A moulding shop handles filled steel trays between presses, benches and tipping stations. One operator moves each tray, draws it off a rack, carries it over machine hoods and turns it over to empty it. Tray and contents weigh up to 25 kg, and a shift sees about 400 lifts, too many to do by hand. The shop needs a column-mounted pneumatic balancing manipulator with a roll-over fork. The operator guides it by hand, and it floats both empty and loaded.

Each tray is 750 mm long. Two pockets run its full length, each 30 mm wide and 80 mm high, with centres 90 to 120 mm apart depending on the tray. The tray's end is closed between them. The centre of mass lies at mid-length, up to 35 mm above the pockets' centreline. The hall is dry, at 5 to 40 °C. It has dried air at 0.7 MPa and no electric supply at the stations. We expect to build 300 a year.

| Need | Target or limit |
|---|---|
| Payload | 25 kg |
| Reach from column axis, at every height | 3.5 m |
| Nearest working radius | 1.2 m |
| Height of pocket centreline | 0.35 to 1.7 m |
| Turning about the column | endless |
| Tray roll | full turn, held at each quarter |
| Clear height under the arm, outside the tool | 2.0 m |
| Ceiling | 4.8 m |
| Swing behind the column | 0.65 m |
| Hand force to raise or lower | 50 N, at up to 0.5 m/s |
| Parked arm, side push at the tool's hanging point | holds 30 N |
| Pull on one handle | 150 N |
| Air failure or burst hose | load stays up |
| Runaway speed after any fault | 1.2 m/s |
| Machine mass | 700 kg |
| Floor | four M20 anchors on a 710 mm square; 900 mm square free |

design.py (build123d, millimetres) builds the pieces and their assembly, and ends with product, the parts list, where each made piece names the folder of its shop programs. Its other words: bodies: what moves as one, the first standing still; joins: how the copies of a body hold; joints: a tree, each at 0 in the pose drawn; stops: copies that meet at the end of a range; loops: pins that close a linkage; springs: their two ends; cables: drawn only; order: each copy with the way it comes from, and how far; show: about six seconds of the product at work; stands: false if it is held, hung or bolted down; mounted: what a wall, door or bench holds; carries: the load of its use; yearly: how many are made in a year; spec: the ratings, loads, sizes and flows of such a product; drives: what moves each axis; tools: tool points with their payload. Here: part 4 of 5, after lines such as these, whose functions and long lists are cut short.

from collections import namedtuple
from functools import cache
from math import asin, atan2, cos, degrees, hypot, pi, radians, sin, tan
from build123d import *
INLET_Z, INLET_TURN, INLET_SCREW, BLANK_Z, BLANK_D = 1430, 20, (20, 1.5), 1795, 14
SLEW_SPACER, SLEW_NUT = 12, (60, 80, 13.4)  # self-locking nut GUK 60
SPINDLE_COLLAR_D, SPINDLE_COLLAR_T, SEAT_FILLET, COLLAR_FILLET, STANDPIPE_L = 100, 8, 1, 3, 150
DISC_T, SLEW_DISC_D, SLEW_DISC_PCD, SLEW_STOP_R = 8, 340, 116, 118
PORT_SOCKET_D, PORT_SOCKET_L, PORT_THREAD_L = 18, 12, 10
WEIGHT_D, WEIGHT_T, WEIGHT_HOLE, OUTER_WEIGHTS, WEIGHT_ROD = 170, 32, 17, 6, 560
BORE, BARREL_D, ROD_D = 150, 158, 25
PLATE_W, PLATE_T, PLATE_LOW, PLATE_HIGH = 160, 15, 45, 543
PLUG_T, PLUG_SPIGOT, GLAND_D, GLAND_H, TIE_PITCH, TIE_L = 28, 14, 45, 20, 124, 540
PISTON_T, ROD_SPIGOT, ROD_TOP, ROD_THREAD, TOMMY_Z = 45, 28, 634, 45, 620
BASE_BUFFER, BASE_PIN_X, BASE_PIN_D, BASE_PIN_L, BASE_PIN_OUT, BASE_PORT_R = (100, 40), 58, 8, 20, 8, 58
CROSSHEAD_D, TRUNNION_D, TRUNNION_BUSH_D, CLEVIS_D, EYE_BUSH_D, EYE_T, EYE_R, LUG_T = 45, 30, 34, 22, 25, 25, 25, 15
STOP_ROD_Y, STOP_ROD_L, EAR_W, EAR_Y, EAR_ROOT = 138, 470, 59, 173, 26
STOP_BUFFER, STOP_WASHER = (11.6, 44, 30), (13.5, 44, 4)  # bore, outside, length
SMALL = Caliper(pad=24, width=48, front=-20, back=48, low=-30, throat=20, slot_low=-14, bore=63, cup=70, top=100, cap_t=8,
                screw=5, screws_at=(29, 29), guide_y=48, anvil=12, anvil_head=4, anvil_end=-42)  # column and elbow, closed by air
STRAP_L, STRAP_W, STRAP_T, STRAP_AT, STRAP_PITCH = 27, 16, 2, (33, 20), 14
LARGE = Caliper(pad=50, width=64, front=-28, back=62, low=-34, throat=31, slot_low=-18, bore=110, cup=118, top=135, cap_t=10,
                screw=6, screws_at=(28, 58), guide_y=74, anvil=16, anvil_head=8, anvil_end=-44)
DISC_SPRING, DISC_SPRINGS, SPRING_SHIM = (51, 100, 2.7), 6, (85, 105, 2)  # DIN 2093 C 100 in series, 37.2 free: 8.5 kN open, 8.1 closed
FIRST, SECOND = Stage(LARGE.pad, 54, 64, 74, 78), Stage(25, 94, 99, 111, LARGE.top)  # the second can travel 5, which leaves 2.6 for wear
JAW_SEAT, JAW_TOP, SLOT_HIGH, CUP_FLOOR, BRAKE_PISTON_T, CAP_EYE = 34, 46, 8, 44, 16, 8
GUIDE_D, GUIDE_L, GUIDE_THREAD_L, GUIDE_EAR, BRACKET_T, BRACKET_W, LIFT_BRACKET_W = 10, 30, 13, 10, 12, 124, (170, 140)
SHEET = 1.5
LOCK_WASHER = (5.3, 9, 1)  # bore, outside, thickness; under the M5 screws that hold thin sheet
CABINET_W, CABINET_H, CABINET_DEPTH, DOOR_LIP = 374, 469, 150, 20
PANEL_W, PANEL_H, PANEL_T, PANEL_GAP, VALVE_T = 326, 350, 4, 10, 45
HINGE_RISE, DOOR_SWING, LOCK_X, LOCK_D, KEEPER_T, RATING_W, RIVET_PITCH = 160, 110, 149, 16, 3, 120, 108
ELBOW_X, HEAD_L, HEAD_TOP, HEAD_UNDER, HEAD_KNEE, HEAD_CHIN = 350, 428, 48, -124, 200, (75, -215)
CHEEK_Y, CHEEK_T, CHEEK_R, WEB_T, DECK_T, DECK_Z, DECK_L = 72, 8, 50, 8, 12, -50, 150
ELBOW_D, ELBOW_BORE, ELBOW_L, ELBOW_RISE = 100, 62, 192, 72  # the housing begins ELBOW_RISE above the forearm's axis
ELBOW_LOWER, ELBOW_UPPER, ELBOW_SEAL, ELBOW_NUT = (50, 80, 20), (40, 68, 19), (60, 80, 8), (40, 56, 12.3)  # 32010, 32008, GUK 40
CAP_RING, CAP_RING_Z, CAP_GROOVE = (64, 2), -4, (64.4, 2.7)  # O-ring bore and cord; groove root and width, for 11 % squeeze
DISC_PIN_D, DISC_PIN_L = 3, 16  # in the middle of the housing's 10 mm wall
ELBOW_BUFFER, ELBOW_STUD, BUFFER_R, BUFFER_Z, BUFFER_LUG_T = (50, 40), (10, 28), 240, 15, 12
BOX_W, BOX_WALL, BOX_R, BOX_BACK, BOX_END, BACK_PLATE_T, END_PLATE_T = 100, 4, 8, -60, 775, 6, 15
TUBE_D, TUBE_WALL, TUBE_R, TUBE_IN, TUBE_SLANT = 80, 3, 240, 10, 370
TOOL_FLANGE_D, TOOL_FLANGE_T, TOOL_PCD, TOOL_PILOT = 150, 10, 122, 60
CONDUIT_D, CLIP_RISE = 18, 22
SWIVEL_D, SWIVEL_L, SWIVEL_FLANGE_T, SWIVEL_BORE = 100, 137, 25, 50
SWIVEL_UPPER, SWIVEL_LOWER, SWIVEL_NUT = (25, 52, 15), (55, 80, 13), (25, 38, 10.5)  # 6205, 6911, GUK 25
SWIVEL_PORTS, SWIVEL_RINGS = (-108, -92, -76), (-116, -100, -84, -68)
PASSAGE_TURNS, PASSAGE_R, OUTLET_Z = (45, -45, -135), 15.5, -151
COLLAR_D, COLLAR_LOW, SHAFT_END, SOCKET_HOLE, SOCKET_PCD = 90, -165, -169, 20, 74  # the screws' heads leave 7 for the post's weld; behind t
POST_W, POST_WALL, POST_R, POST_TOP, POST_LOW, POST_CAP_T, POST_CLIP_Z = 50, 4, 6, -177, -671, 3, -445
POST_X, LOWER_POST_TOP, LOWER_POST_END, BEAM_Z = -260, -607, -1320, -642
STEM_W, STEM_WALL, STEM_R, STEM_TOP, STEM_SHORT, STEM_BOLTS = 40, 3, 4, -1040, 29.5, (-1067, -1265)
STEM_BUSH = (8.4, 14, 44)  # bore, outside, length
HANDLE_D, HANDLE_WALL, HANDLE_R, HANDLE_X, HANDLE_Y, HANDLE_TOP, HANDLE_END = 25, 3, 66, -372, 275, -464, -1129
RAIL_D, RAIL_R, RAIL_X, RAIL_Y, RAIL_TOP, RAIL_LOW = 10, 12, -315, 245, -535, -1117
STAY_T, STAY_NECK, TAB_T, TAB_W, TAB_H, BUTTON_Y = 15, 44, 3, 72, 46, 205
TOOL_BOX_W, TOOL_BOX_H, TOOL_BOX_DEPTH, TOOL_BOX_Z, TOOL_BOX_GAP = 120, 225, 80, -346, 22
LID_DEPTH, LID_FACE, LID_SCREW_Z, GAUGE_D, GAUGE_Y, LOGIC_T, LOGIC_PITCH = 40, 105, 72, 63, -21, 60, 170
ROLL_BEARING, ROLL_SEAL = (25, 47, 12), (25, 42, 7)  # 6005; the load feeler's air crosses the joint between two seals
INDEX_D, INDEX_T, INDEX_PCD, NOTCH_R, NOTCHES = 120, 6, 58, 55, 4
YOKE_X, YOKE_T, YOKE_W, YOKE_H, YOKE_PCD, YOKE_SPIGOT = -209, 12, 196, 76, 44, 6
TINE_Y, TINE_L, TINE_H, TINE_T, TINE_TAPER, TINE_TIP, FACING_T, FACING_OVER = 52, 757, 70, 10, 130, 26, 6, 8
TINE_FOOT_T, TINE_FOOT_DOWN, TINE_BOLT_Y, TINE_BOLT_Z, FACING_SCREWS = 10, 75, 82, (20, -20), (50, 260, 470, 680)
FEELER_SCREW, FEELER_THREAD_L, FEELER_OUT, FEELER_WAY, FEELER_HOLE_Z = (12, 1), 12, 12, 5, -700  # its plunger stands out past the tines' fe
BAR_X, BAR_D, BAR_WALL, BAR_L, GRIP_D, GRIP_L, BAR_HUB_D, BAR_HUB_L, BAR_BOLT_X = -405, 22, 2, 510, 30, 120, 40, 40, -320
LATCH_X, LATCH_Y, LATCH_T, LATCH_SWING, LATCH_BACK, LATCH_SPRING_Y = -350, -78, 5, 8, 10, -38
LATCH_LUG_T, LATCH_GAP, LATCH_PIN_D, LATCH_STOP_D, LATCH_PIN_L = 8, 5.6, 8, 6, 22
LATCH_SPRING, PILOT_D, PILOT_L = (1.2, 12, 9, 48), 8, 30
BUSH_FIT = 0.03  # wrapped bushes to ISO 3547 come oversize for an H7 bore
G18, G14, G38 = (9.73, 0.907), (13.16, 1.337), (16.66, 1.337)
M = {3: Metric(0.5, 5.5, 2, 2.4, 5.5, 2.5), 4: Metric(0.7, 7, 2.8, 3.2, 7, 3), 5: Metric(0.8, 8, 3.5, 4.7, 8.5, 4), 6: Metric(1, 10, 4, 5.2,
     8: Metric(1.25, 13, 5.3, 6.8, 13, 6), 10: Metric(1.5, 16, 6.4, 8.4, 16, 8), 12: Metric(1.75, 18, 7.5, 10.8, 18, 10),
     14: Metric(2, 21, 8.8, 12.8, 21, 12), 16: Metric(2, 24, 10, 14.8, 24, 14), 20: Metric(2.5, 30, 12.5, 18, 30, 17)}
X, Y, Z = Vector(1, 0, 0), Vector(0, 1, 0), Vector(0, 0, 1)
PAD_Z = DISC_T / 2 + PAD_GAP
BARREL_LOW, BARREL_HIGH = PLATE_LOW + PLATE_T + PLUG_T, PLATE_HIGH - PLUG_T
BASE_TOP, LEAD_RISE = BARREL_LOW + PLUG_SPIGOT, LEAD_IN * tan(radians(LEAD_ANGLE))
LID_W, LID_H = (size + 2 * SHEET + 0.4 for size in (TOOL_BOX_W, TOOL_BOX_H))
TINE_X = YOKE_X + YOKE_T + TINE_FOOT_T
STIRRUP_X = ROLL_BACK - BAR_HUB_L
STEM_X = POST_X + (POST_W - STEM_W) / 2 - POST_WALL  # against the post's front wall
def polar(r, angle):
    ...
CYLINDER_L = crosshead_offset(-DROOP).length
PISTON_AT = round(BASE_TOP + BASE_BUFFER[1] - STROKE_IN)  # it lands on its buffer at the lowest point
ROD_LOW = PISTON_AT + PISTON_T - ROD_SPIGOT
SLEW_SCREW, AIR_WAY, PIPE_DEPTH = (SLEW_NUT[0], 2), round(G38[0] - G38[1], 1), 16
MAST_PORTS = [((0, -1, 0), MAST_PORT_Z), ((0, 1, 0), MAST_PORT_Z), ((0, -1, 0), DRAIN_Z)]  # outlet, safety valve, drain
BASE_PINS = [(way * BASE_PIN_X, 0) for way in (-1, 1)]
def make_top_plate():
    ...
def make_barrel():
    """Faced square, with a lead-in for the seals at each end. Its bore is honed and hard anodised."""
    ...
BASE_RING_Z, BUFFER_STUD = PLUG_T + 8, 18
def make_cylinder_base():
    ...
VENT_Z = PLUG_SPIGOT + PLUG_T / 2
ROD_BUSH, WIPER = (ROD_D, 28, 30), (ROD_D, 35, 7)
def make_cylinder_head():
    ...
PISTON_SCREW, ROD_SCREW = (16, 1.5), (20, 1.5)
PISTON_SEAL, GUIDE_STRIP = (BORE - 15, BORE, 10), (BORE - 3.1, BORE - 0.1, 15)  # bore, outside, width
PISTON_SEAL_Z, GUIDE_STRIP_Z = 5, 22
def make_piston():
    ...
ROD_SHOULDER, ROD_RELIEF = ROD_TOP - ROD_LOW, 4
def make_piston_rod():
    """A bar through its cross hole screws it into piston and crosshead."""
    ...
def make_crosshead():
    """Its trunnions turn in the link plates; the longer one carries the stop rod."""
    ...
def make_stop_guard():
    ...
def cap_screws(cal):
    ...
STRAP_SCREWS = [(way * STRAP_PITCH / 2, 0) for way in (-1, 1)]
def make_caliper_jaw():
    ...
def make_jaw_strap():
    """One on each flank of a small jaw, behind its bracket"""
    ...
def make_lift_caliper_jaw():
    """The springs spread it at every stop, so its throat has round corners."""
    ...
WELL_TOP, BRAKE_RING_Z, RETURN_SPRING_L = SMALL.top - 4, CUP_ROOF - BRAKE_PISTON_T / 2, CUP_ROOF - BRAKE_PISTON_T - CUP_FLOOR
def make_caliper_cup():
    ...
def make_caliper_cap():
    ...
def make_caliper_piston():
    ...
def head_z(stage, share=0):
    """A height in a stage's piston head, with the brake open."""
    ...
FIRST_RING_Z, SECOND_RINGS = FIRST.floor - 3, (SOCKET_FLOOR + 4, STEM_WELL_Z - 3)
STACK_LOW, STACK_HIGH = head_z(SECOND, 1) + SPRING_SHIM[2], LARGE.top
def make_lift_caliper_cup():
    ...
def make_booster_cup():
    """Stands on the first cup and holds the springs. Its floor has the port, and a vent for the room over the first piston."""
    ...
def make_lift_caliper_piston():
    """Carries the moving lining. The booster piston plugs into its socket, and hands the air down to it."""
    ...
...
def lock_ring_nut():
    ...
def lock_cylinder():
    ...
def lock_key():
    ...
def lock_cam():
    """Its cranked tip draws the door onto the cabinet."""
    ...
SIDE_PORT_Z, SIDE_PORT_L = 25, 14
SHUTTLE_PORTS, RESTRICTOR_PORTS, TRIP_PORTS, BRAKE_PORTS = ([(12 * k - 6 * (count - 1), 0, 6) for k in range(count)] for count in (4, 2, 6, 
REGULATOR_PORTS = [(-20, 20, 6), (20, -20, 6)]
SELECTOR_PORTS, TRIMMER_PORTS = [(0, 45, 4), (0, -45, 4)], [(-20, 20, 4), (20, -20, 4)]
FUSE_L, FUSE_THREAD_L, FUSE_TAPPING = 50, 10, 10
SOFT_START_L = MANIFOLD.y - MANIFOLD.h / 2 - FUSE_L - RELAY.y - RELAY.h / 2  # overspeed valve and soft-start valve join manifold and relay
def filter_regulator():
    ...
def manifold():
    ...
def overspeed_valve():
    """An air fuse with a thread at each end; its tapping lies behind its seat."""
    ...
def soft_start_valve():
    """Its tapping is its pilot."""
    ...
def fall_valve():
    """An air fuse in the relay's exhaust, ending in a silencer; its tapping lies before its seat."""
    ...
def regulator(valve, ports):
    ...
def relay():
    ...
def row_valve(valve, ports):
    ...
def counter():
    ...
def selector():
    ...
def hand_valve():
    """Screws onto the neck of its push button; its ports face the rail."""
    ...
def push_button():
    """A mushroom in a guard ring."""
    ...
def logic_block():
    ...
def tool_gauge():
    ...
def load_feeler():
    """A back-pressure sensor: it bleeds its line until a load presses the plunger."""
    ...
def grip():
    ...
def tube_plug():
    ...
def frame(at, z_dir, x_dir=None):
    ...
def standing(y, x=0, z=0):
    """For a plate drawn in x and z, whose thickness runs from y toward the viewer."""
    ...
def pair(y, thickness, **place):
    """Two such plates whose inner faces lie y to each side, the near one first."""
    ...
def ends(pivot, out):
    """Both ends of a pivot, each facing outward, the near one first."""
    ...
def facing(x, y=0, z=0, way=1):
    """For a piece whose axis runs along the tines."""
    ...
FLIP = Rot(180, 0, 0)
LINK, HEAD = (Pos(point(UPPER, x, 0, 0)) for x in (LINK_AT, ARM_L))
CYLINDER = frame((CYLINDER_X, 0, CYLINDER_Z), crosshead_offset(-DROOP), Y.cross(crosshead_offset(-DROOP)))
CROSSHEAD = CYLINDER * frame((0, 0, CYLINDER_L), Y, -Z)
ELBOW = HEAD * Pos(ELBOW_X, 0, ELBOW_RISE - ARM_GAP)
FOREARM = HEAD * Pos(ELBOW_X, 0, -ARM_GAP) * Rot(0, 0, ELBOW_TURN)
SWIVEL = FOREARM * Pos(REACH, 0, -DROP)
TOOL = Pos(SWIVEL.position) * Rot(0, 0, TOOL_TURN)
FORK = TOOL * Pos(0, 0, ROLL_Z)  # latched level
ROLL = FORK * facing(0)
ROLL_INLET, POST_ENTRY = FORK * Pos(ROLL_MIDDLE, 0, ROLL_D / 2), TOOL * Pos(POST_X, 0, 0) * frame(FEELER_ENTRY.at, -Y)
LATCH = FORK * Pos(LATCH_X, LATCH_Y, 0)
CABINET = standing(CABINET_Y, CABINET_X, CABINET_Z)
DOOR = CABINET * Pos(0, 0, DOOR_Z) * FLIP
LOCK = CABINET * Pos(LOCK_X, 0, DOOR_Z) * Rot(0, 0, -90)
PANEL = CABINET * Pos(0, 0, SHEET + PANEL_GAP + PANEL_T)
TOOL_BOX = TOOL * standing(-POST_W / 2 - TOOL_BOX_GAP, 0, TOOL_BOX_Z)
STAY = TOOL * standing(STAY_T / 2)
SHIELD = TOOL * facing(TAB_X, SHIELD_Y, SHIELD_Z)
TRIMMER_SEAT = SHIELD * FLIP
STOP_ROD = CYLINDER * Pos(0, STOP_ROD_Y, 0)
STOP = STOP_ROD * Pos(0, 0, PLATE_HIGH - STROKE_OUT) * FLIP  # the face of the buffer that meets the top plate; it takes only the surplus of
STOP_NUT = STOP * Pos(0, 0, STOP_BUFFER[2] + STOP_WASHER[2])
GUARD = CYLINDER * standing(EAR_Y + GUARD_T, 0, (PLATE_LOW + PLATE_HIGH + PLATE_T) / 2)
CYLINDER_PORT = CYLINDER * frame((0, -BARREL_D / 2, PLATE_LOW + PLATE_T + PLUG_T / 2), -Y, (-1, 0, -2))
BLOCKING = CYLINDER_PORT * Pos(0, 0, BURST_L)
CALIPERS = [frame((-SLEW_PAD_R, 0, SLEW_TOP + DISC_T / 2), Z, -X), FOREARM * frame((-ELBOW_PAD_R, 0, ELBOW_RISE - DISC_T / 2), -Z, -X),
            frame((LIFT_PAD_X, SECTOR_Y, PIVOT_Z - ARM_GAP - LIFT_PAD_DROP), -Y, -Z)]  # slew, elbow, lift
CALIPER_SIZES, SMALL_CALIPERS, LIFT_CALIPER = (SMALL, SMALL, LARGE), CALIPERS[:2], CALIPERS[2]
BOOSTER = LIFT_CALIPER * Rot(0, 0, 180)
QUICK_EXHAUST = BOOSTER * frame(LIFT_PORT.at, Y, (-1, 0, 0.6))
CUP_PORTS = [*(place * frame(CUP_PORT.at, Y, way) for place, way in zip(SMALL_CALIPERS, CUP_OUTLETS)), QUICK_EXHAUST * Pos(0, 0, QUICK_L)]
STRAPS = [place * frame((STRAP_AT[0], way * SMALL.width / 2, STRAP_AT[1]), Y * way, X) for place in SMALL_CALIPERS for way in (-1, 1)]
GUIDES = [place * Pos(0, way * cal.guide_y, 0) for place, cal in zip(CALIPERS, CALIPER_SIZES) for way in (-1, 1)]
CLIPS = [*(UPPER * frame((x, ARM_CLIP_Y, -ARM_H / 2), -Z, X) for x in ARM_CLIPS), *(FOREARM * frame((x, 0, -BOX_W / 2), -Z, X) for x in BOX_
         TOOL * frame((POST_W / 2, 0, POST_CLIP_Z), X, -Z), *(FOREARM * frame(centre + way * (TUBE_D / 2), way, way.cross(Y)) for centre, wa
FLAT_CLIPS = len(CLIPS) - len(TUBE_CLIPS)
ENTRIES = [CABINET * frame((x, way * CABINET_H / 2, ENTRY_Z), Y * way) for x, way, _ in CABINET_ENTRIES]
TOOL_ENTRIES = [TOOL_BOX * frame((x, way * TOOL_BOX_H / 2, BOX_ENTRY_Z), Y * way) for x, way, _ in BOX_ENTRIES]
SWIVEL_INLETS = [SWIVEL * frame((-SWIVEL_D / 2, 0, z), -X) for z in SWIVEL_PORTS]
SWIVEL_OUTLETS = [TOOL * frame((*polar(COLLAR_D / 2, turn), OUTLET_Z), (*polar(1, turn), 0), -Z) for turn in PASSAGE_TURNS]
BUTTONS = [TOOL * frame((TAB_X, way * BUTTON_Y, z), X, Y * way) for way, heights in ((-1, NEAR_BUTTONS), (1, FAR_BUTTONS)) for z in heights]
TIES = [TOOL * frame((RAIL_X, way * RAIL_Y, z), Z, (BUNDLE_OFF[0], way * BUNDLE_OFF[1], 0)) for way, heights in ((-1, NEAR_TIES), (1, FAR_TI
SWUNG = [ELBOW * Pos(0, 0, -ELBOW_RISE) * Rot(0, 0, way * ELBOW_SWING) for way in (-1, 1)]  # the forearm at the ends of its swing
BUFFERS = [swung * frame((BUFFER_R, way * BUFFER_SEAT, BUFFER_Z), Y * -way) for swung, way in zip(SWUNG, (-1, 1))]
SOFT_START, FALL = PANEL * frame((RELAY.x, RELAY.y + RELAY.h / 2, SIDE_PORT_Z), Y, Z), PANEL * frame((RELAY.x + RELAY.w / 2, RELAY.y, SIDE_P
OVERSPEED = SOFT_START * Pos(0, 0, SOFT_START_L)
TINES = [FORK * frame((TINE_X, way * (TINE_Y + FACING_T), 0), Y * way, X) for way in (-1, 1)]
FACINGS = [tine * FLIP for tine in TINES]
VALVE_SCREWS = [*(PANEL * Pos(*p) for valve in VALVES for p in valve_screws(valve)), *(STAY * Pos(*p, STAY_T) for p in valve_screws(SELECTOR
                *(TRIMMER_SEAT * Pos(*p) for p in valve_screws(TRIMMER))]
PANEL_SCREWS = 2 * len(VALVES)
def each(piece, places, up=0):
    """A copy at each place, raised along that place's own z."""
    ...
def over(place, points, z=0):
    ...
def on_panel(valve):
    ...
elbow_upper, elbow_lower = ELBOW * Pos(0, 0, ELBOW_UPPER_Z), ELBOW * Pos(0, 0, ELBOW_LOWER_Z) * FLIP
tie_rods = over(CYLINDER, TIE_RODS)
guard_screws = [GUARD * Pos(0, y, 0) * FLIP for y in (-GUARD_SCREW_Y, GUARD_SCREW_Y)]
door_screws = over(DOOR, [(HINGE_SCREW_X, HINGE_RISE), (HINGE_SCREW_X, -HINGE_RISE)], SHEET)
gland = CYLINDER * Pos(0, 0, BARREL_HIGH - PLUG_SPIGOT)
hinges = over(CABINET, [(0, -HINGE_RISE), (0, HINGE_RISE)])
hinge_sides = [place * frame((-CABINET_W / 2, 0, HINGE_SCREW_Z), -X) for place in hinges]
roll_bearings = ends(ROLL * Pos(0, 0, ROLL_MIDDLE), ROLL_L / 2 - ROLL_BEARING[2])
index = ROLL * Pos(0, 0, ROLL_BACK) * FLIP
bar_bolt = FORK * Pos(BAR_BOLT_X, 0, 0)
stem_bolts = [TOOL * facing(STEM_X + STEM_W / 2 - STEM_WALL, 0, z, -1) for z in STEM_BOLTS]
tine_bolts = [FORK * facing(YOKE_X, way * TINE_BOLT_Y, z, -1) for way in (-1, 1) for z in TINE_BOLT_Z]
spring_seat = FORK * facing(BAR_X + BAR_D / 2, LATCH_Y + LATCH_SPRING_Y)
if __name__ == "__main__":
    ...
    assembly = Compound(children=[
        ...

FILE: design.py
        CYLINDER * Pos(0, 0, PLATE_LOW + PLATE_T) * make_cylinder_base(),  # Cylinder base-1
        *each(dowel(BASE_PIN_D, BASE_PIN_L), over(CYLINDER, BASE_PINS, PLATE_LOW + PLATE_T + BASE_PIN_OUT - BASE_PIN_L)),  # Base pin
        CYLINDER * Pos(0, 0, BASE_TOP) * stud_buffer(BASE_BUFFER, (12, BUFFER_STUD)),  # Base buffer-1
        CYLINDER * Pos(0, 0, PLATE_LOW + PLATE_T + BASE_RING_Z) * o_ring(BORE - 5, 3),  # Base ring-1
        CYLINDER * Pos(0, 0, BARREL_LOW) * make_barrel(),  # Barrel-1
        gland * make_cylinder_head(),  # Cylinder head-1
        gland * Pos(0, 0, PLUG_SPIGOT) * ring(ROD_D, ROD_BUSH[1] + BUSH_FIT, ROD_BUSH[2]),  # Rod bush-1
        CYLINDER * Pos(0, 0, PLATE_HIGH + GLAND_H - WIPER[2]) * lip_seal(*WIPER),  # Wiper-1
        CYLINDER * Pos(0, 0, PLATE_HIGH) * make_top_plate(),  # Top plate-1
        *each(stud(10, TIE_L), tie_rods, (PLATE_LOW + PLATE_HIGH + PLATE_T + TIE_L) / 2),  # Tie rod
        *each(nut(10), [rod * end for end in (Pos(0, 0, PLATE_HIGH + PLATE_T), Pos(0, 0, PLATE_LOW) * FLIP) for rod in tie_rods]),  # Tie nut
        CYLINDER * Pos(0, 0, PISTON_AT) * make_piston(),  # Piston-1
        CYLINDER * Pos(0, 0, PISTON_AT + PISTON_SEAL_Z + 0.1) * u_cup(*PISTON_SEAL),  # Piston seal-1
        CYLINDER * Pos(0, 0, PISTON_AT + GUIDE_STRIP_Z + 0.1) * ring(*GUIDE_STRIP),  # Guide band-1
        CYLINDER * Pos(0, 0, ROD_LOW) * make_piston_rod(),  # Piston rod-1
        CYLINDER * Pos(0, 0, CYLINDER_L - CROSSHEAD_D / 2) * FLIP * nut(ROD_SCREW[0], thin=True),  # Rod nut-1
        CROSSHEAD * make_crosshead(),  # Crosshead-1
        STOP_ROD * Pos(0, 0, CYLINDER_L + TRUNNION_D / 2 + 9) * stud(12, STOP_ROD_L),  # Stop rod-1
        STOP * ring(*STOP_BUFFER),  # Stop buffer-1
        STOP * Pos(0, 0, STOP_BUFFER[2]) * ring(*STOP_WASHER),  # Stop washer-1
        STOP_NUT * nut(12),  # Stop nut-1
        *each(nut(12, thin=True), [STOP_NUT * Pos(0, 0, M[12].nut), STOP_ROD * Pos(0, 0, CYLINDER_L + TRUNNION_D / 2)]),  # Stop locknut
        GUARD * make_stop_guard(),  # Stop guard-1
        *each(ring(*LOCK_WASHER), guard_screws + door_screws),  # Lock washer
        *each(button_screw(5, 10), guard_screws, LOCK_WASHER[2]),  # Guard screw
        CYLINDER_PORT * burst_valve(),  # Burst valve-1
        BLOCKING * blocking_valve(),  # Blocking valve-1
        gland * frame((0, -BARREL_D / 2, VENT_Z), -Y, -Z) * vent_silencer(),  # Vent silencer-1
        # calipers: slew, elbow and lift
        *each(make_caliper_jaw(), SMALL_CALIPERS),  # Caliper jaw
        *each(make_jaw_strap(), STRAPS),  # Jaw strap
        *each(cap_screw(4, 10), [p for strap in STRAPS for p in over(strap, STRAP_SCREWS, STRAP_T)]),  # Strap screw
        *each(make_caliper_cup(), SMALL_CALIPERS),  # Caliper cup
        *each(make_caliper_cap(), SMALL_CALIPERS, SMALL.top),  # Caliper cap
        *each(cap_screw(SMALL.screw, 70), [p for place in SMALL_CALIPERS for p in over(place, cap_screws(SMALL), SMALL.top + SMALL.cap_t)]),  # Caliper screw
        *each(make_caliper_piston(), SMALL_CALIPERS),  # Caliper piston
        *each(o_ring(SMALL.bore - 5, 3), SMALL_CALIPERS, BRAKE_RING_Z),  # Caliper ring
        *each(make_return_spring(), SMALL_CALIPERS, CUP_FLOOR),  # Return spring
        *each(make_caliper_anvil(), SMALL_CALIPERS),  # Caliper anvil
        *each(nut(SMALL.anvil, thin=True), SMALL_CALIPERS, SMALL.low - SMALL.anvil / 2),  # Anvil nut
        *each(lining(SMALL), [p for place in SMALL_CALIPERS for p in ends(place, PAD_Z)]),  # Lining
        LIFT_CALIPER * make_lift_caliper_jaw(),  # Lift caliper jaw-1
        LIFT_CALIPER * make_lift_caliper_cup(),  # Lift caliper cup-1
        BOOSTER * make_booster_cup(),  # Booster cup-1

        LIFT_CALIPER * Pos(0, 0, LARGE.top) * make_lift_caliper_cap(),  # Lift caliper cap-1
        *each(cap_screw(LARGE.screw, 110), over(LIFT_CALIPER, cap_screws(LARGE), LARGE.top + LARGE.cap_t)),  # Lift caliper screw
        LIFT_CALIPER * make_lift_caliper_piston(),  # Lift caliper piston-1
        LIFT_CALIPER * make_booster_piston(),  # Booster piston-1
        *each(o_ring(LARGE.bore - 5, 3), [LIFT_CALIPER * Pos(0, 0, head_z(stage, 0.5)) for stage in (FIRST, SECOND)]),  # Lift caliper ring
        LIFT_CALIPER * Pos(0, 0, FIRST_RING_Z) * o_ring(FIRST.stem - 5, 3),  # Lift stem ring-1
        *each(o_ring(SECOND.stem - 5, 3), [LIFT_CALIPER * Pos(0, 0, z) for z in SECOND_RINGS]),  # Booster ring
        LIFT_CALIPER * Pos(0, 0, STACK_LOW) * disc_springs(),  # Lift brake spring-1
        LIFT_CALIPER * Pos(0, 0, head_z(SECOND, 1)) * ring(*SPRING_SHIM),  # Spring shim-1
        QUICK_EXHAUST * quick_exhaust_valve(),  # Quick exhaust valve-1
        LIFT_CALIPER * make_lift_caliper_anvil(),  # Lift caliper anvil-1
        LIFT_CALIPER * Pos(0, 0, LARGE.low - LARGE.anvil / 2) * nut(LARGE.anvil, thin=True),  # Lift anvil nut-1
        *each(lining(LARGE), ends(LIFT_CALIPER, PAD_Z)),  # Lift lining
        *each(shoulder_screw(GUIDE_D, GUIDE_L, 8, GUIDE_THREAD_L, 16, 7), GUIDES, JAW_SEAT),  # Guide screw
        *each(make_guide_spring(), GUIDES, JAW_TOP),  # Guide spring
        *each(elbow_fitting(G18, 6, 6), CUP_PORTS + SWIVEL_OUTLETS),  # Hose elbow
        # cabinet
        CABINET * make_cabinet(),  # Cabinet-1
        CABINET * Pos(LOCK_X + LOCK_D, 0, CABINET_DEPTH) * FLIP * make_keeper(),  # Keeper-1
        *each(clinch_nut(), [place * FLIP for place in hinge_sides], SHEET),  # Clinch nut
        ENTRIES[0] * grommet(26, SHEET, CONDUIT_D),  # Conduit grommet-1
        *each(grommet(20, SHEET, 13), ENTRIES[1:3] + TOOL_ENTRIES[1:]),  # Grommet
        *each(grommet(12, SHEET, 6), ENTRIES[3:] + TOOL_ENTRIES[:1]),  # Small grommet
        *each(ring(8.4, 16, PANEL_GAP), over(CABINET, CABINET_SCREWS, SHEET)),  # Panel spacer
        PANEL * Pos(0, 0, -PANEL_T) * make_valve_panel(),  # Valve panel-1
        *each(cap_screw(8, 30), over(PANEL, CABINET_SCREWS)),  # Cabinet screw
        on_panel(FILTER) * filter_regulator(),  # Filter regulator-1
        on_panel(MANIFOLD) * manifold(),  # Manifold-1
        on_panel(RELAY) * relay(),  # Relay-1
        OVERSPEED * overspeed_valve(),  # Overspeed valve-1
        SOFT_START * soft_start_valve(),  # Soft-start valve-1
        FALL * fall_valve(),  # Fall valve-1
        on_panel(COUNTER) * counter(),  # Cycle counter-1
        *each(regulator(EMPTY_REGULATOR, REGULATOR_PORTS), [on_panel(EMPTY_REGULATOR), on_panel(LOAD_REGULATOR)]),  # Pilot regulator
        on_panel(SHUTTLE) * row_valve(SHUTTLE, SHUTTLE_PORTS),  # Shuttle valve-1
        on_panel(RESTRICTOR) * row_valve(RESTRICTOR, RESTRICTOR_PORTS),  # Pilot restrictor-1
        on_panel(TRIP_VALVE) * row_valve(TRIP_VALVE, TRIP_PORTS),  # Trip valve-1
        on_panel(BRAKE_VALVE) * row_valve(BRAKE_VALVE, BRAKE_PORTS),  # Brake valve-1
        *each(cap_screw(5, 50), VALVE_SCREWS, VALVE_T),  # Valve screw
        DOOR * make_door(),  # Door-1
        CABINET * Pos(0, 0, DOOR_Z) * make_rating_plate(),  # Rating plate-1
        *each(rivet(), over(CABINET, RIVETS, DOOR_Z + SHEET)),  # Rivet
        *each(frame_leaf(), hinges),  # Frame leaf
        *each(door_leaf(), hinges),  # Door leaf
        *each(button_screw(5, 8), door_screws, LOCK_WASHER[2]),  # Door screw
        *each(button_screw(5, 12), hinge_sides, HINGE_T),  # Hinge screw
        LOCK * lock_housing(),  # Lock housing-1
        LOCK * Pos(0, 0, -SHEET) * FLIP * lock_ring_nut(),  # Lock ring nut-1
        LOCK * lock_cylinder(),  # Lock cylinder-1
        LOCK * lock_key(),  # Lock key-1
        LOCK * lock_cam(),  # Lock cam-1
        LOCK * Pos(0, 0, CAM_Z) * FLIP * button_screw(5, 6),  # Cam screw-1
        # head and elbow
        *each(make_cheek(), [HEAD * place for place in pair(CHEEK_Y, CHEEK_T)]),  # Cheek
        HEAD * Pos(ELBOW_X, 0, HEAD_UNDER) * make_head_floor(),  # Head floor-1
        HEAD * Pos(ELBOW_X, 0, DECK_Z) * make_head_deck(),  # Head deck-1
        HEAD * Pos(HEAD_CHIN[0], 0, HEAD_CHIN[1]) * Rot(0, -WEB_SLOPE, 0) * make_head_web(),  # Head web-1
        ELBOW * make_elbow_housing(),  # Elbow housing-1
        elbow_upper * taper_cup(*ELBOW_UPPER),  # Elbow upper cup-1
        elbow_upper * taper_cone(*ELBOW_UPPER),  # Elbow upper cone-1
        elbow_lower * taper_cup(*ELBOW_LOWER),  # Elbow lower cup-1
        elbow_lower * taper_cone(*ELBOW_LOWER),  # Elbow lower cone-1
        ELBOW * lip_seal(*ELBOW_SEAL),  # Elbow seal-1
        ELBOW * FLIP * make_elbow_disc(),  # Elbow disc-1
        *each(sunk_screw(5, 20), over(ELBOW * FLIP, ELBOW_DISC_SCREWS, DISC_T)),  # Elbow disc screw
        *each(dowel(DISC_PIN_D, DISC_PIN_L), over(ELBOW * FLIP, DISC_PINS, DISC_T - DISC_PIN_L)),  # Disc pin
        *each(make_buffer_lug(), [swung * place for swung, place in zip(SWUNG, pair(BUFFER_SEAT, BUFFER_LUG_T))]),  # Buffer lug
        *each(stud_buffer(ELBOW_BUFFER, ELBOW_STUD), BUFFERS),  # Elbow buffer
        FOREARM * Pos(0, 0, ELBOW_NUT_Z) * slotted_nut(*ELBOW_NUT),  # Elbow nut-1
        ELBOW * Pos(0, 0, ELBOW_L) * make_dust_cap(),  # Dust cap-1
        ELBOW * Pos(0, 0, ELBOW_L + CAP_RING_Z) * o_ring(*CAP_RING),  # Cap ring-1
        # forearm and swivel
        FOREARM * make_elbow_spindle(),  # Elbow spindle-1
        FOREARM * make_forearm_box(),  # Forearm box-1
        FOREARM * facing(BOX_BACK - BACK_PLATE_T) * make_forearm_back_plate(),  # Forearm back plate-1
        FOREARM * facing(BOX_END) * make_forearm_end_plate(),  # Forearm end plate-1
        FOREARM * make_forearm_tube(),  # Forearm tube-1
        SWIVEL * make_tool_flange(),  # Tool flange-1
        CALIPERS[1] * Pos(0, 0, JAW_SEAT - BRACKET_T) * make_elbow_brake_bracket(),  # Elbow brake bracket-1
        *each(conduit_clip(), CLIPS[:FLAT_CLIPS]),  # Conduit clip
        *each(conduit_clip(TUBE_D), CLIPS[FLAT_CLIPS:]),  # Tube clip
        *each(cap_screw(3, 10), CLIPS, CLIP_FOOT),  # Clip screw
        SWIVEL * make_swivel_housing(),  # Swivel housing-1
        *each(hex_bolt(8, 50), over(SWIVEL, TOOL_BOLTS, TOOL_FLANGE_T)),  # Swivel bolt
        *each(lock_nut(8), over(SWIVEL * FLIP, TOOL_BOLTS, SWIVEL_FLANGE_T)),  # Swivel bolt nut
        *each(straight_fitting(G18, 6, 6), SWIVEL_INLETS),  # Hose fitting
        SWIVEL * Pos(0, 0, SWIVEL_UPPER_Z) * outer_ring(*SWIVEL_UPPER),  # Swivel upper outer ring-1
        SWIVEL * Pos(0, 0, SWIVEL_UPPER_Z) * inner_ring(*SWIVEL_UPPER),  # Swivel upper inner ring-1
        SWIVEL * Pos(0, 0, -SWIVEL_L) * outer_ring(*SWIVEL_LOWER, floating=True),  # Swivel lower outer ring-1
        SWIVEL * Pos(0, 0, -SWIVEL_L) * inner_ring(*SWIVEL_LOWER, floating=True),  # Swivel lower inner ring-1
        TOOL * make_swivel_shaft(),  # Swivel shaft-1
        *each(o_ring(SWIVEL_BORE - 5, 3), [TOOL * Pos(0, 0, z) for z in SWIVEL_RINGS]),  # Swivel ring
        *each(port_plug(), [TOOL * Pos(*polar(PASSAGE_R, turn), SHAFT_END) * FLIP for turn in PASSAGE_TURNS]),  # Port plug
        TOOL * Pos(0, 0, SWIVEL_PILOT_H) * slotted_nut(*SWIVEL_NUT),  # Swivel nut-1
        # tool frame and controls
        TOOL * make_post_socket(),  # Post socket-1
        *each(cap_screw(6, 25), over(TOOL * FLIP, SOCKET_BOLTS, -POST_TOP)),  # Socket bolt
        TOOL * make_upper_post(),  # Upper post-1
        TOOL * facing(POST_X + POST_W / 2, 0, BEAM_Z) * make_beam(),  # Beam-1
        TOOL * Pos(POST_X, 0, 0) * make_lower_post(),  # Lower post-1
        *each(make_post_cap(), [TOOL * Pos(0, 0, POST_LOW - POST_CAP_T), TOOL * Pos(POST_X, 0, LOWER_POST_TOP)]),  # Post cap
        POST_ENTRY * grommet(FEELER_ENTRY.d, POST_WALL, 5, barb=1),  # Post grommet-1
        STAY * make_handle_stay(),  # Handle stay-1
        TOOL * Pos(HANDLE_X, 0, 0) * make_handle_frame(),  # Handle frame-1
        *each(tube_plug(), [TOOL * Pos(HANDLE_X, way * HANDLE_Y, HANDLE_END) * FLIP for way in (-1, 1)]),  # Tube plug
        *each(make_valve_rail(), [TOOL * frame((HANDLE_X, way * HANDLE_Y, 0), Z, (RAIL_X - HANDLE_X, way * (RAIL_Y - HANDLE_Y), 0)) for way in (-1, 1)]),  # Valve rail
        *each(make_button_tab(), BUTTONS),  # Button tab
        *each(push_button(), [place * FLIP for place in BUTTONS]),  # Push button
        *each(hand_valve(), BUTTONS, TAB_T),  # Hand valve
        *each(cable_tie(), TIES),  # Cable tie
        SHIELD * make_regulator_shield(),  # Regulator shield-1
        TRIMMER_SEAT * regulator(TRIMMER, TRIMMER_PORTS),  # Trimming regulator-1
        STAY * Pos(SELECTOR.x, SELECTOR.y, STAY_T) * selector(),  # Selector valve-1
        *each(ring(4.3, 16, TOOL_BOX_GAP), over(TOOL_BOX, [(0, LOGIC_PITCH / 2), (0, -LOGIC_PITCH / 2)], -TOOL_BOX_GAP)),  # Box spacer
        TOOL_BOX * make_tool_box(),  # Tool box-1
        TOOL_BOX * Pos(0, 0, SHEET) * logic_block(),  # Logic block-1
        *each(cap_screw(4, 35), over(TOOL_BOX, [(0, LOGIC_PITCH / 2), (0, -LOGIC_PITCH / 2)], SHEET + 5)),  # Box screw
        TOOL_BOX * Pos(0, GAUGE_Y, SHEET + LOGIC_T) * tool_gauge(),  # Tool gauge-1
        TOOL_BOX * Pos(0, 0, LID_FACE) * Rot(0, 180, 0) * make_tool_box_lid(),  # Tool box lid-1
        *each(tapping_screw(), [TOOL_BOX * frame((way * LID_W / 2, 0, LID_SCREW_Z), X * way) for way in (1, -1)]),  # Lid screw
        # roll joint and fork
        FORK * Pos(STEM_X, 0, 0) * make_stem(),  # Stem-1
        *each(ring(*STEM_BUSH), stem_bolts),  # Stem bush
        *each(hex_bolt(8, 65), stem_bolts, STEM_BUSH[2]),  # Stem bolt
        *each(lock_nut(8), [place * FLIP for place in stem_bolts], STEM_WALL + POST_WALL),  # Stem nut
        ROLL * Pos(0, 0, ROLL_MIDDLE) * make_roll_housing(),  # Roll housing-1
        ROLL_INLET * straight_fitting((5, M[5].pitch), 4, 4),  # Feeler fitting-1
        *each(lip_seal(*ROLL_SEAL), [place * FLIP for place in roll_bearings], 1),  # Roll seal
        *each(outer_ring(*ROLL_BEARING), roll_bearings),  # Roll outer ring
        *each(inner_ring(*ROLL_BEARING), roll_bearings),  # Roll inner ring
        index * make_index_disc(),  # Index disc-1
        *each(sunk_screw(5, 16), over(index, INDEX_SCREWS, INDEX_T)),  # Index screw
        ROLL * make_roll_shaft(),  # Roll shaft-1
        ROLL * Pos(0, 0, ROLL_NOSE) * load_feeler(),  # Load feeler-1
        ROLL * Pos(0, 0, YOKE_X) * make_yoke(),  # Yoke-1
        *each(cap_screw(6, 20), over(ROLL, YOKE_SCREWS, YOKE_X + YOKE_T)),  # Yoke screw
        *each(make_tine_foot(), [FORK * facing(TINE_X, way=-1), FORK * facing(TINE_X - TINE_FOOT_T)]),  # Tine foot
        *each(ring(10.5, 20, 2), tine_bolts),  # Tine washer
        *each(hex_bolt(10, 25), tine_bolts, 2),  # Tine bolt
        *each(make_tine(), TINES),  # Tine
        *each(make_tine_facing(), FACINGS),  # Tine facing
        *each(sunk_screw(5, 16), [place * Pos(x, 0, FACING_T) for place in FACINGS for x in FACING_SCREWS]),  # Facing screw
        ROLL * make_handlebar_hub(),  # Handlebar hub-1
        bar_bolt * Pos(0, 0, BAR_HUB_D / 2) * cap_screw(6, 50),  # Hub bolt-1
        bar_bolt * FLIP * Pos(0, 0, BAR_HUB_D / 2) * lock_nut(6),  # Hub nut-1
        FORK * facing(STIRRUP_X, way=-1) * make_stirrup(),  # Stirrup-1
        FORK * frame((BAR_X, 0, 0), Y, X) * make_handlebar(),  # Handlebar-1
        *each(grip(), ends(FORK * standing(0, BAR_X), BAR_L / 2 + 3 - GRIP_L)),  # Grip
        *each(make_latch_lug(), [LATCH * Pos(0, 0, z) for z in (-LATCH_GAP / 2 - LATCH_LUG_T, LATCH_GAP / 2)]),  # Latch lug
        LATCH * Pos(*LATCH_STOP, -LATCH_PIN_L / 2) * dowel(LATCH_STOP_D, LATCH_PIN_L),  # Latch stop-1
        LATCH * Pos(0, 0, -LATCH_PIN_L / 2) * dowel(LATCH_PIN_D, LATCH_PIN_L),  # Latch pin-1
        LATCH * Pos(0, 0, -LATCH_T / 2) * make_latch_lever(),  # Latch lever-1
        spring_seat * make_latch_spring(),  # Latch spring-1
        spring_seat * Pos(0, 0, -BAR_D) * dowel(PILOT_D, PILOT_L),  # Spring pilot-1
    ])


# ================================================================== product
YELLOW, RED, ZINC, BRIGHT, ALLOY = "#e3bd0b paint", "#b3141a paint", "zinc steel", "steel", "aluminium"
BLACK, RUBBER = "black plastic", "black rubber"
S235, S355, DC01, FREE_CUTTING = "mild steel S235", "structural steel S355", "steel DC01", "free-cutting steel 11SMnPb30"


def thread(male, size, start, end):
    d, pitch = size if isinstance(size, tuple) else (size, M[size].pitch)
    along = lambda p: list(p) if isinstance(p, tuple) else [0, 0, p]
    return {"male": male, "d": d, "pitch": pitch, "from": along(start), "to": along(end)}


def made(material, finish, *names, **more):
    return {name: {"folder": name.lower().replace(" ", "_"), "material": material, "finish": finish, **more} for name in names}


def standard(size, *names, **more):
    return {name: {"bought": size, **more} for name in names}


def bought(name, what, material, finish, grams, *threads):
    return {name: {"bought": what, "material": material, "finish": finish, "grams": grams, **({"threads": list(threads)} if threads else {})}}


def bearing(what, outer, inner, grams):
    return bought(outer, what, "bearing steel 100Cr6", BRIGHT, round(0.55 * grams)) | bought(inner, what, "bearing steel 100Cr6", BRIGHT, round(0.45 * grams))


def c(name, *numbers):
    """Copies of a piece, by number."""
    return [f"{name}-{k}" for k in numbers]


def upto(name, last, first=1):
    return c(name, *range(first, last + 1))


def one(*names):
    return [f"{name}-1" for name in names]


pieces = {
    **made(S235, YELLOW, "Base plate", "Gusset", "Column", "Slew flange", "Mast tube", "Fork base", "Upright", "Rib", "Clevis lug", "Saddle", "Lift brake bracket", "Lift brake foot",
           "Weight", "Link plate", "Cylinder eye", "Head web", "Forearm back plate", "Tool flange", "Elbow brake bracket", "Buffer lug", "Sector carrier"),
    **made(S355, YELLOW, "Slew housing", "Foot plate", "Slew spindle", "Mast hub", "Head hub", "Link boss", "Bottom plate", "Top plate", "Elbow housing", "Elbow spindle",
           "Upper arm", "Lower arm", "Tail plate", "Cheek", "Head floor", "Head deck", "Forearm box", "Forearm end plate", "Forearm tube"),
    **made(DC01, YELLOW, "Cabinet", "Door", "Keeper", "Stop guard"),
    **made("aluminium 6061-T6", YELLOW, "Cylinder base", "Cylinder head"),
    **made("aluminium 6061-T6", YELLOW, "Barrel", inside=ALLOY),
    **made("ABS", "#e3bd0b plastic", "Fork cover"),
    **made(S235, ZINC, "Levelling block", "Valve panel", "Union stay", "Lift caliper cap"),
    **made(S355, ZINC, "Slew disc", "Elbow disc", "Brake sector"),
    **made("steel C45", BRIGHT, "Mast pin", "Levelling pin", "Head pin", "Link pin", "Clevis pin", "Slew spacer"),
    **made(FREE_CUTTING, ZINC, "Pivot spacer", "Link spacer", "Pin washer", "Small pin washer"),
    **made("aluminium 6061-T6", ALLOY, "Mast distance tube", "Head distance tube", "Link distance tube"),
    **made("aluminium 6061-T6", ALLOY, "Piston", threads=[thread(False, PISTON_SCREW, PISTON_T, PISTON_T - ROD_SPIGOT - 3)]),
    **made("alloy steel 42CrMo4", "chrome", "Piston rod", threads=[thread(True, PISTON_SCREW, 0, ROD_SPIGOT - ROD_RELIEF), thread(True, ROD_SCREW, ROD_SHOULDER + ROD_RELIEF, ROD_SHOULDER + ROD_THREAD)]),
    **made("alloy steel 42CrMo4", YELLOW, "Crosshead", threads=[thread(False, ROD_SCREW, (CROSSHEAD_D / 2, 0, 0), (CROSSHEAD_D / 2 - 31, 0, 0)),
                                                               thread(False, 12, (TRUNNION_D / 2, 0, STOP_ROD_Y), (-TRUNNION_D / 2, 0, STOP_ROD_Y))]),

    **made("aluminium 6061-T6", ALLOY, "Caliper cup", "Caliper cap", "Caliper piston", "Lift caliper cup", "Lift caliper piston",
           "Booster cup", "Booster piston", "Swivel housing"),
    **made("aluminium 6061-T6", ALLOY, "Caliper jaw", threads=[thread(False, SMALL.anvil, SMALL.low, SMALL.slot_low)]),
    **made("aluminium 6061-T6", ALLOY, "Lift caliper jaw", threads=[thread(False, LARGE.anvil, LARGE.low, LARGE.slot_low)]),
    **made(FREE_CUTTING, ZINC, "Caliper anvil", threads=[thread(True, SMALL.anvil, SMALL.anvil_end, anvil_thread_top(SMALL))]),
    **made(FREE_CUTTING, ZINC, "Lift caliper anvil", threads=[thread(True, LARGE.anvil, LARGE.anvil_end, anvil_thread_top(LARGE))]),
    **made("spring steel", BRIGHT, "Return spring", "Guide spring", "Latch spring"),
    **made("aluminium 5052-H32", ALLOY, "Rating plate"),
    **made("acetal (POM)", BLACK, "Dust cap"),
    **made("stainless steel 303", "stainless steel", "Swivel shaft"),
    **made(S235, RED, "Post socket", "Upper post", "Beam", "Lower post", "Post cap", "Valve rail", "Button tab", "Regulator shield",
           "Stem", "Roll housing", "Yoke", "Tine foot", "Tine", "Handlebar hub", "Stirrup"),
    **made(S355, RED, "Handle stay", "Handle frame", "Handlebar", "Latch lug"),
    **made(DC01, RED, "Tool box", "Tool box lid"),
    **made("steel C45", "blackened steel", "Index disc", "Latch lever", "Roll shaft"),
    **made("stainless steel 304", "stainless steel", "Tine facing", "Pivot shim", "Jaw strap"),
    **standard("ISO4017 M14x60", "Flange bolt"), **standard("ISO7089 M14", "Flange washer"), **standard("ISO4032 M14", "Flange nut"),
    **standard("ISO10642 M5x20", "Slew disc screw", "Elbow disc screw"), **standard("ISO10642 M5x16", "Index screw", "Facing screw"),
    **standard("ISO4017 M12x35", "Levelling screw"), **standard("ISO4035 M12", "Levelling nut", "Stop locknut", "Anvil nut"),
    **standard("ISO7380 M5x12", "Cover screw", finish=YELLOW), **standard("ISO7380 M5x12", "Hinge screw"), **standard("ISO7380 M5x10", "Guard screw"),
    **standard("ISO7380 M5x8", "Door screw"), **standard("ISO7380 M5x6", "Cam screw"), **standard("ISO4762 M3x10", "Clip screw"),
    **standard(f"ROD M16x{WEIGHT_ROD}", "Weight rod", finish="blackened steel"), **standard("ISO7089 M16", "Weight washer"), **standard("ISO7040 M16", "Weight nut", finish="blackened steel"),
    **standard("ISO4017 M10x25", "Pin screw"), **standard("ISO4017 M8x20", "Small pin screw"), **standard("ISO4017 M8x16", "Sector bolt"), **standard(f"ISO2338 {BASE_PIN_D}x{BASE_PIN_L}", "Base pin"),
    **standard("ISO4762 M6x110", "Lift caliper screw"), **standard("ISO4035 M16", "Lift anvil nut"), **standard("ISO4762 M6x90", "Union screw"),
    **standard(f"ROD M10x{TIE_L}", "Tie rod", finish=YELLOW), **standard("ISO4032 M10", "Tie nut", finish=YELLOW), **standard("ISO4035 M20x1.5", "Rod nut"),
    **standard(f"ROD M12x{STOP_ROD_L}", "Stop rod", finish="blackened steel"), **standard("ISO4032 M12", "Stop nut"),
    **standard("ISO4762 M5x70", "Caliper screw"), **standard("ISO4762 M4x10", "Strap screw"), **standard("ISO4762 M8x30", "Cabinet screw"), **standard("ISO4762 M5x50", "Valve screw"),
    **standard("CLINCH M5", "Clinch nut"), **standard("RIVET 3x3", "Rivet"),
    **standard("ISO7040 M8", "Swivel bolt nut", "Stem nut"), **standard("ISO7040 M6", "Hub nut"),
    **standard("ISO4017 M8x50", "Swivel bolt"), **standard("ISO4762 M6x25", "Socket bolt"), **standard("ISO4762 M4x35", "Box screw"), **standard("TAPPING 4.2x9.5", "Lid screw"),
    **standard("ISO4017 M8x65", "Stem bolt"), **standard("ISO4762 M6x20", "Yoke screw"), **standard("ISO7089 M10", "Tine washer", "Brake foot washer"),
    **standard("ISO4017 M10x25", "Tine bolt", "Brake foot bolt"), **standard("ISO4762 M6x50", "Hub bolt"),
    **standard("BEARING 6005", "Roll outer ring", "Roll inner ring"),
    **standard("BEARING 6205", "Swivel upper outer ring", "Swivel upper inner ring"),
    **standard("ORING 145x3", "Base ring"), **standard("ORING 58x3", "Caliper ring"), **standard("ORING 105x3", "Lift caliper ring"),
    **standard("ORING 45x3", "Swivel ring", "Lift stem ring"), **standard("ORING 20x3", "Booster ring"), **standard("ORING 64x2", "Cap ring"),
    **bearing("taper roller bearing 32915, 75 x 105 x 20", "Slew upper cup", "Slew upper cone", 510),
    **bearing("taper roller bearing 32012, 60 x 95 x 23", "Slew lower cup", "Slew lower cone", 590),
    **bearing("taper roller bearing 32008, 40 x 68 x 19", "Elbow upper cup", "Elbow upper cone", 270),
    **bearing("taper roller bearing 32010, 50 x 80 x 20", "Elbow lower cup", "Elbow lower cone", 380),
    **bearing("ball bearing 6305-2RS, 25 x 62 x 17", "Main outer ring", "Main inner ring", 230),
    **bearing("ball bearing 6304-2RS, 20 x 52 x 15", "Link outer ring", "Link inner ring", 145),
    **bearing("ball bearing 6911-2RS, 55 x 80 x 13", "Swivel lower outer ring", "Swivel lower inner ring", 185),
    **bought("Slew upper seal", "shaft seal 85 x 105 x 10", "rubber NBR", RUBBER, 45), **bought("Slew lower seal", "shaft seal 75 x 95 x 10", "rubber NBR", RUBBER, 42),
    **bought("Elbow seal", "shaft seal 60 x 80 x 8", "rubber NBR", RUBBER, 28), **bought("Wiper", "rod wiper 25 x 35 x 7", "rubber NBR", RUBBER, 5),
    **bought("Slew nut", "self-locking shaft nut GUK M60x2", "steel C45", ZINC, 190, thread(False, SLEW_SCREW, 0, SLEW_NUT[2])),
    **bought("Elbow nut", "self-locking shaft nut GUK M40x1.5", "steel C45", ZINC, 95, thread(False, ELBOW_SCREW, 0, ELBOW_NUT[2])),
    **bought("Swivel nut", "self-locking shaft nut GUK M25x1.5", "steel C45", ZINC, 42, thread(False, SWIVEL_SCREW, 0, SWIVEL_NUT[2])),
    **bought("Union rotor", "rotary air union G3/8", "stainless steel 303", BRIGHT, 90, thread(True, G38, 0, 12)),
    **bought("Union stator", "rotary air union G3/8", "aluminium 6061-T6", ALLOY, 190, thread(False, G38, UNION_PORT, UNION_PORT + 12)),
    **bought("Blanking plug", "blind grommet for a 14 mm hole", "rubber EPDM", RUBBER, 2), **bought("Conduit grommet", "grommet for a 26 mm hole", "rubber EPDM", RUBBER, 3),
    **bought("Cover washer", "rubber washer 5 x 10 x 1, captive on its screw", "rubber EPDM", RUBBER, 0.1), **bought("Grommet", "grommet for a 20 mm hole", "rubber EPDM", RUBBER, 2),
    **bought("Small grommet", "grommet for a 12 mm hole", "rubber EPDM", RUBBER, 1), **bought("Cable tie", "cable tie 4.8 x 120", "PA6", BLACK, 0.6),
    **bought("Post grommet", "push-in grommet for a 12 mm hole in a 4 mm wall", "rubber EPDM", RUBBER, 1.2), **bought("Roll seal", "shaft seal 25 x 42 x 7", "rubber NBR", RUBBER, 11),
    **bought("Feeler fitting", "push-in fitting M5 x 4", "brass C360", "nickel", 6, thread(True, 5, 0, -4)),
    **bought("Load feeler", "back-pressure plunger sensor M12x1, 16 mm stroke", "brass C360", "nickel", 24, thread(True, FEELER_SCREW, 0, -FEELER_THREAD_L)),
    **bought("Port socket", "weld socket G1/4", S235, YELLOW, 12, thread(False, G14, 0, PORT_SOCKET_L)),
    **bought("Standpipe", f"barrel nipple G3/8 x {STANDPIPE_L}", S235, ZINC, 125, thread(True, G38, 0, 12)),
    **bought("Union fitting", "push-in fitting G3/8 x 12", "brass C360", "nickel", 28, thread(True, G38, 0, -9)), **bought("Union spacer", "spacer 6.4 x 12 x 74", FREE_CUTTING, ZINC, 47),
    **bought("Inlet bulkhead", "bulkhead fitting M20x1.5, push-in 12 to G3/8", "brass C360", "black paint", 45, thread(True, INLET_SCREW, 0, -10), thread(False, G38, BULKHEAD_OUT, BULKHEAD_OUT - 12)),
    **bought("Inlet check valve", "check valve G3/8 with manual release and coupling plug", "brass C360", "black paint", 60, thread(True, G38, 0, -10)),
    **bought("Outlet elbow", "swivel elbow G1/4 with a crimped ferrule for 12 mm hose", "brass C360", "nickel", 55, thread(True, G14, 0, -PORT_THREAD_L)),
    **bought("Safety valve", "safety valve G1/4, 8 bar", "brass C360", "brass", 70, thread(True, G14, 0, -PORT_THREAD_L)),
    **bought("Drain cock", "automatic drain cock G1/4 with dip hose", "brass C360", "brass", 45, thread(True, G14, 0, -PORT_THREAD_L)),
    **bought("Blocking valve", "2/2 banjo blocking valve G3/8, piloted open, with manual bleed and a crimped ferrule", "brass C360", "nickel", 200, thread(True, G38, 0, -11)),
    **bought("Burst valve", "hose-burst air fuse G3/8, shuts at 840 Nl/min", "aluminium 6061-T6", ALLOY, 35, thread(True, G38, 0, -11), thread(False, G38, BURST_L, BURST_L - 13)),
    **bought("Overspeed valve", "air fuse G3/8 with a 6 mm tapping, shuts at 840 Nl/min", "aluminium 6061-T6", ALLOY, 60,
             thread(True, G38, 0, -FUSE_THREAD_L), thread(True, G38, FUSE_L, FUSE_L + FUSE_THREAD_L)),
    **bought("Soft-start valve", "air-piloted soft-start valve G3/8, normally shut, passes 500 Nl/min until its outlet has 5.7 bar", "aluminium 6061-T6", "#2c5aa0 paint", 130,
             thread(True, G38, 0, -FUSE_THREAD_L), thread(False, G38, SOFT_START_L, SOFT_START_L - FUSE_THREAD_L - 2)),
    **bought("Fall valve", "air fuse G3/8 with a 6 mm tapping and a silencer, shuts at 700 Nl/min", "aluminium 6061-T6", ALLOY, 70, thread(True, G38, 0, -FUSE_THREAD_L)),
    **bought("Base buffer", "rubber stop buffer 100 x 40 with M12 stud, 70 Shore A", "rubber NBR", RUBBER, 520, thread(True, 12, 0, -BUFFER_STUD)),
    **bought("Stop buffer", "elastomer spring 12 x 44 x 30, 80 Shore A", "rubber NBR", RUBBER, 50), **bought("Stop washer", "washer ISO 7094 M12, 13.5 x 44 x 4", S235, ZINC, 43),
    **bought("Elbow buffer", "rubber stop buffer 50 x 40 with M10 stud, 70 Shore A", "rubber NBR", RUBBER, 135, thread(True, ELBOW_STUD[0], 0, -ELBOW_STUD[1])),
    **bought("Disc pin", "grooved pin ISO 8740 3 x 16", FREE_CUTTING, BRIGHT, 0.9), **bought("Lock washer", "ribbed lock washer M5, 5.3 x 9 x 1", "spring steel", "blackened steel", 0.3),
    **bought("Vent silencer", "banjo exhaust silencer G1/4", "acetal (POM)", BLACK, 25, thread(True, G14, 0, -8)),
    **bought("Hose elbow", "push-in swivel elbow G1/8 x 6", "brass C360", "nickel", 14, thread(True, G18, 0, -6)),
    **bought("Hose fitting", "push-in fitting G1/8 x 6", "brass C360", "nickel", 10, thread(True, G18, 0, -6)),
    **bought("Port plug", "taper plug DIN 906 M10x1", FREE_CUTTING, ZINC, 4, thread(True, (10, 1), 0, -8)),
    **bought("Link bush", "wrapped plain bush 30 x 34 x 15", "phosphor bronze", "bronze", 24), **bought("Eye bush", "wrapped plain bush 22 x 25 x 25", "phosphor bronze", "bronze", 20),
    **bought("Rod bush", "wrapped plain bush 25 x 28 x 30", "phosphor bronze", "bronze", 27), **bought("Piston seal", "low-friction U-cup piston seal 135 x 150 x 10", "rubber NBR", RUBBER, 28),
    "Guide band": {"bought": "PTFE piston guide strip 1.5 x 15", "material": "PTFE", "finish": "brown plastic", "grams": 20, "flexible": True},
    **bought("Lining", "brake lining 23 x 4", "bakelite", "dark grey plastic", 4), **bought("Lift lining", "brake lining 49 x 4", "bakelite", "dark grey plastic", 15),  # a phenolic friction compound
    **bought("Lift brake spring", "six disc springs DIN 2093 C 100 (100 x 51 x 2.7) in series", "spring steel", "blackened steel", 740),
    **bought("Spring shim", "shim ring DIN 988 85 x 105 x 2", "spring steel", BRIGHT, 47),
    **bought("Quick exhaust valve", "in-line quick exhaust valve G1/8 with silencer", "aluminium 6061-T6", ALLOY, 22, thread(True, G18, 0, -6), thread(False, G18, QUICK_L, QUICK_L - 8)),
    **bought("Guide screw", "shoulder screw ISO 7379 10 x 30, M8", "bolt steel 23MnB4", ZINC, 33, thread(True, 8, 0, -GUIDE_THREAD_L)),
    **bought("Latch pin", "end-grooved pin ISO 8741 8 x 22", FREE_CUTTING, BRIGHT, 9), **bought("Latch stop", "grooved pin ISO 8740 6 x 22", FREE_CUTTING, BRIGHT, 5),
    **bought("Spring pilot", "grooved pin ISO 8740 8 x 30", FREE_CUTTING, BRIGHT, 12), **bought("Stem bush", "spacer 8.4 x 14 x 44", FREE_CUTTING, ZINC, 34),
    **bought("Panel spacer", "spacer 8.4 x 16 x 10", FREE_CUTTING, ZINC, 11), **bought("Box spacer", "spacer 4.3 x 16 x 22", FREE_CUTTING, ZINC, 32),
    **bought("Filter regulator", "filter regulator G1/2, 40 micron, with 50 mm gauge", "aluminium A380", "#7d8286 paint", 650),
    **bought("Manifold", "air distribution block, four outlets", "aluminium 6061-T6", ALLOY, 300,
             thread(False, G38, (0, -MANIFOLD.h / 2, SIDE_PORT_Z), (0, FUSE_THREAD_L + 2 - MANIFOLD.h / 2, SIDE_PORT_Z))),
    **bought("Relay", "pilot-operated precision relay regulator G3/8", "aluminium A380", "#7d8286 paint", 670,
             thread(False, G38, (0, RELAY.h / 2, SIDE_PORT_Z), (0, RELAY.h / 2 - FUSE_THREAD_L - 2, SIDE_PORT_Z)),
             thread(False, G38, (RELAY.w / 2, 0, SIDE_PORT_Z), (RELAY.w / 2 - FUSE_THREAD_L - 2, 0, SIDE_PORT_Z))),
    **bought("Cycle counter", "pneumatic cycle counter", "ABS", BLACK, 90),
    **bought("Pilot regulator", "relieving precision regulator G1/4 with 40 mm gauge", "aluminium A380", "#7d8286 paint", 350),
    **bought("Trimming regulator", "precision regulator G1/4 with gauge, for the load", "aluminium A380", BLACK, 400),
    **bought("Shuttle valve", "shuttle valve block with a tapping, 6 mm", "aluminium 6061-T6", ALLOY, 180),
    **bought("Pilot restrictor", "two-way restrictor with a timing volume, 2 s a bar, 6 mm", "aluminium 6061-T6", ALLOY, 180),
    **bought("Trip valve", "3/2 pressure threshold valve with three outlets, trips below 5.7 bar or on a pilot, reset by venting its inlet, 6 mm", "aluminium 6061-T6", "#2c5aa0 paint", 220),
    **bought("Brake valve", "air-piloted 5/2 valve with spring return, 3 s on-delay and inlet check, 6 mm", "aluminium 6061-T6", "#2c5aa0 paint", 200),
    **bought("Selector valve", "3/2 selector valve with detent, enables the load button", "aluminium A380", BLACK, 450),
    **bought("Hand valve", "3/2 panel valve for a 22 mm button", "PA6-GF30", BLACK, 110, thread(False, (22, 1.5), 0, 14)),
    **bought("Push button", "guarded mushroom button, 22 mm", "PA6", "#b3141a plastic", 30, thread(True, (22, 1.5), 0, -TAB_T - 11)),
    **bought("Logic block", "pneumatic logic block with load interlock, 0.5 bar sensor amplifier, two-hand release and latching stop", "aluminium 6061-T6", ALLOY, 900, thread(False, G14, (0, GAUGE_Y, LOGIC_T), (0, GAUGE_Y, LOGIC_T - 14))),
    **bought("Tool gauge", "pressure gauge 63 mm, G1/4, 0 to 1 MPa", "ABS", "white plastic", 90, thread(True, G14, 0, -11)),
    **bought("Frame leaf", "cabinet corner hinge", "zinc", "black paint", 35),
    **bought("Door leaf", "cabinet corner hinge", "zinc", "black paint", 55, thread(False, 5, (HINGE_SCREW_X, 0, DOOR_Z), (HINGE_SCREW_X, 0, DOOR_Z + HINGE_T - 1))),
    **bought("Lock housing", "quarter-turn key lock with detent", "zinc", "chrome", 14, thread(True, (LOCK_D, 1), 0, -LOCK_L)),
    **bought("Lock cylinder", "quarter-turn key lock with detent", "zinc", "chrome", 11, thread(False, 5, CAM_Z + 0.2, CAM_Z + 8)),
    **bought("Lock key", "quarter-turn key lock with detent", "brass C360", BLACK, 6),
    **bought("Lock ring nut", "thin nut M16x1", FREE_CUTTING, ZINC, 3, thread(False, (LOCK_D, 1), 0, 3)), **bought("Lock cam", "cranked cam, 28 mm", DC01, ZINC, 14),
    **bought("Conduit clip", "conduit clip 18 mm", "PA6", "#77797a plastic", 5), **bought("Tube clip", "conduit clip 18 mm with saddle foot", "PA6", "#77797a plastic", 5),
    **bought("Grip", "handlebar grip 22 x 120", "rubber EPDM", RUBBER, 50), **bought("Tube plug", "tube plug 25 x 3", "rubber EPDM", RUBBER, 3),
}

# ------------------------------------------------------------------ bodies
STATIONS = ("slew", "elbow", "lift")


def own(k, name, count=1):
    """Caliper k's copies of a piece; the lift's caliper has larger pieces of its own."""
    return upto(f"Lift {name.lower()}", count) if CALIPER_SIZES[k - 1] == LARGE else upto(name, count * k, count * (k - 1) + 1)


def caliper_copies(k):
    """The floating part of caliper k, and its piston."""
    jaw = [copy for name in ("Caliper jaw", "Caliper cup", "Caliper cap", "Caliper anvil", "Anvil nut") for copy in own(k, name)]
    moving, fixed = own(k, "Lining", 2)
    jaw, piston = [*jaw, *own(k, "Caliper screw", 4), f"Hose elbow-{k}", fixed], [*own(k, "Caliper piston"), *own(k, "Caliper ring"), moving]
    if CALIPER_SIZES[k - 1] == SMALL:
        return jaw + own(k, "Return spring") + own(k, "Jaw strap", 2) + own(k, "Strap screw", 4), piston
    return (jaw + one("Booster cup", "Lift brake spring", "Quick exhaust valve"),
            piston + one("Booster piston", "Lift stem ring", "Spring shim") + c("Lift caliper ring", 2) + upto("Booster ring", 2))


def two(name, k):
    """The k-th pair of a piece."""
    return c(name, 2 * k - 1, 2 * k)


def arm_copies(k):
    return [f"{name}-{k}" for name in ("Mast hub", "Head hub", "Link boss")] + two("Main outer ring", k) + two("Main outer ring", k + 2) + two("Link outer ring", k)


def pivot_copies(first, last):
    return [copy for name in ("Main inner ring", "Pivot spacer", "Pivot shim", "Pin washer", "Pin screw") for copy in upto(name, last, first)]


bodies = {
    "column": one("Base plate"),
    "mast": one("Slew spindle", "Slew spacer", "Slew nut", "Slew upper cone", "Slew lower cone", "Union rotor", "Standpipe", "Foot plate", "Mast tube", "Fork base", "Lift brake bracket", "Lift brake foot",
                "Outlet elbow", "Safety valve", "Drain cock", "Mast pin", "Levelling pin", "Clevis pin", "Cabinet", "Keeper", "Conduit grommet", "Valve panel",
                "Filter regulator", "Manifold", "Overspeed valve", "Soft-start valve", "Relay", "Fall valve", "Cycle counter", "Shuttle valve", "Pilot restrictor", "Trip valve", "Brake valve")
    + [copy for name in ("Upright", "Clevis lug", "Saddle", "Levelling block", "Fork cover", "Mast distance tube", "Clinch nut", "Pilot regulator", "Grommet", "Frame leaf", "Hinge screw",
                         "Brake foot washer", "Brake foot bolt") for copy in upto(name, 2)] + upto("Port socket", len(MAST_PORTS))
    + [copy for name in ("Rib", "Levelling screw", "Levelling nut", "Panel spacer", "Cabinet screw") for copy in upto(name, 4)] + upto("Small grommet", 4)
    + c("Guide screw", 1, 2, 5, 6) + c("Guide spring", 1, 2, 5, 6)
    + upto("Cover washer", 8) + upto("Cover screw", 8) + upto("Valve screw", PANEL_SCREWS) + pivot_copies(1, 4) + two("Small pin washer", 3) + two("Small pin screw", 3),
    "door": one("Door", "Rating plate", "Lock housing", "Lock ring nut") + upto("Door leaf", 2) + two("Lock washer", 2) + upto("Door screw", 2) + upto("Rivet", 4),
    "lock": one("Lock cylinder", "Lock key", "Lock cam", "Cam screw"),
    "upper arm": one("Upper arm", "Weight rod") + arm_copies(1) + upto("Tail plate", 2) + upto("Weight", 14) + upto("Weight washer", 2) + upto("Weight nut", 2) + upto("Conduit clip", 4) + upto("Clip screw", 4),
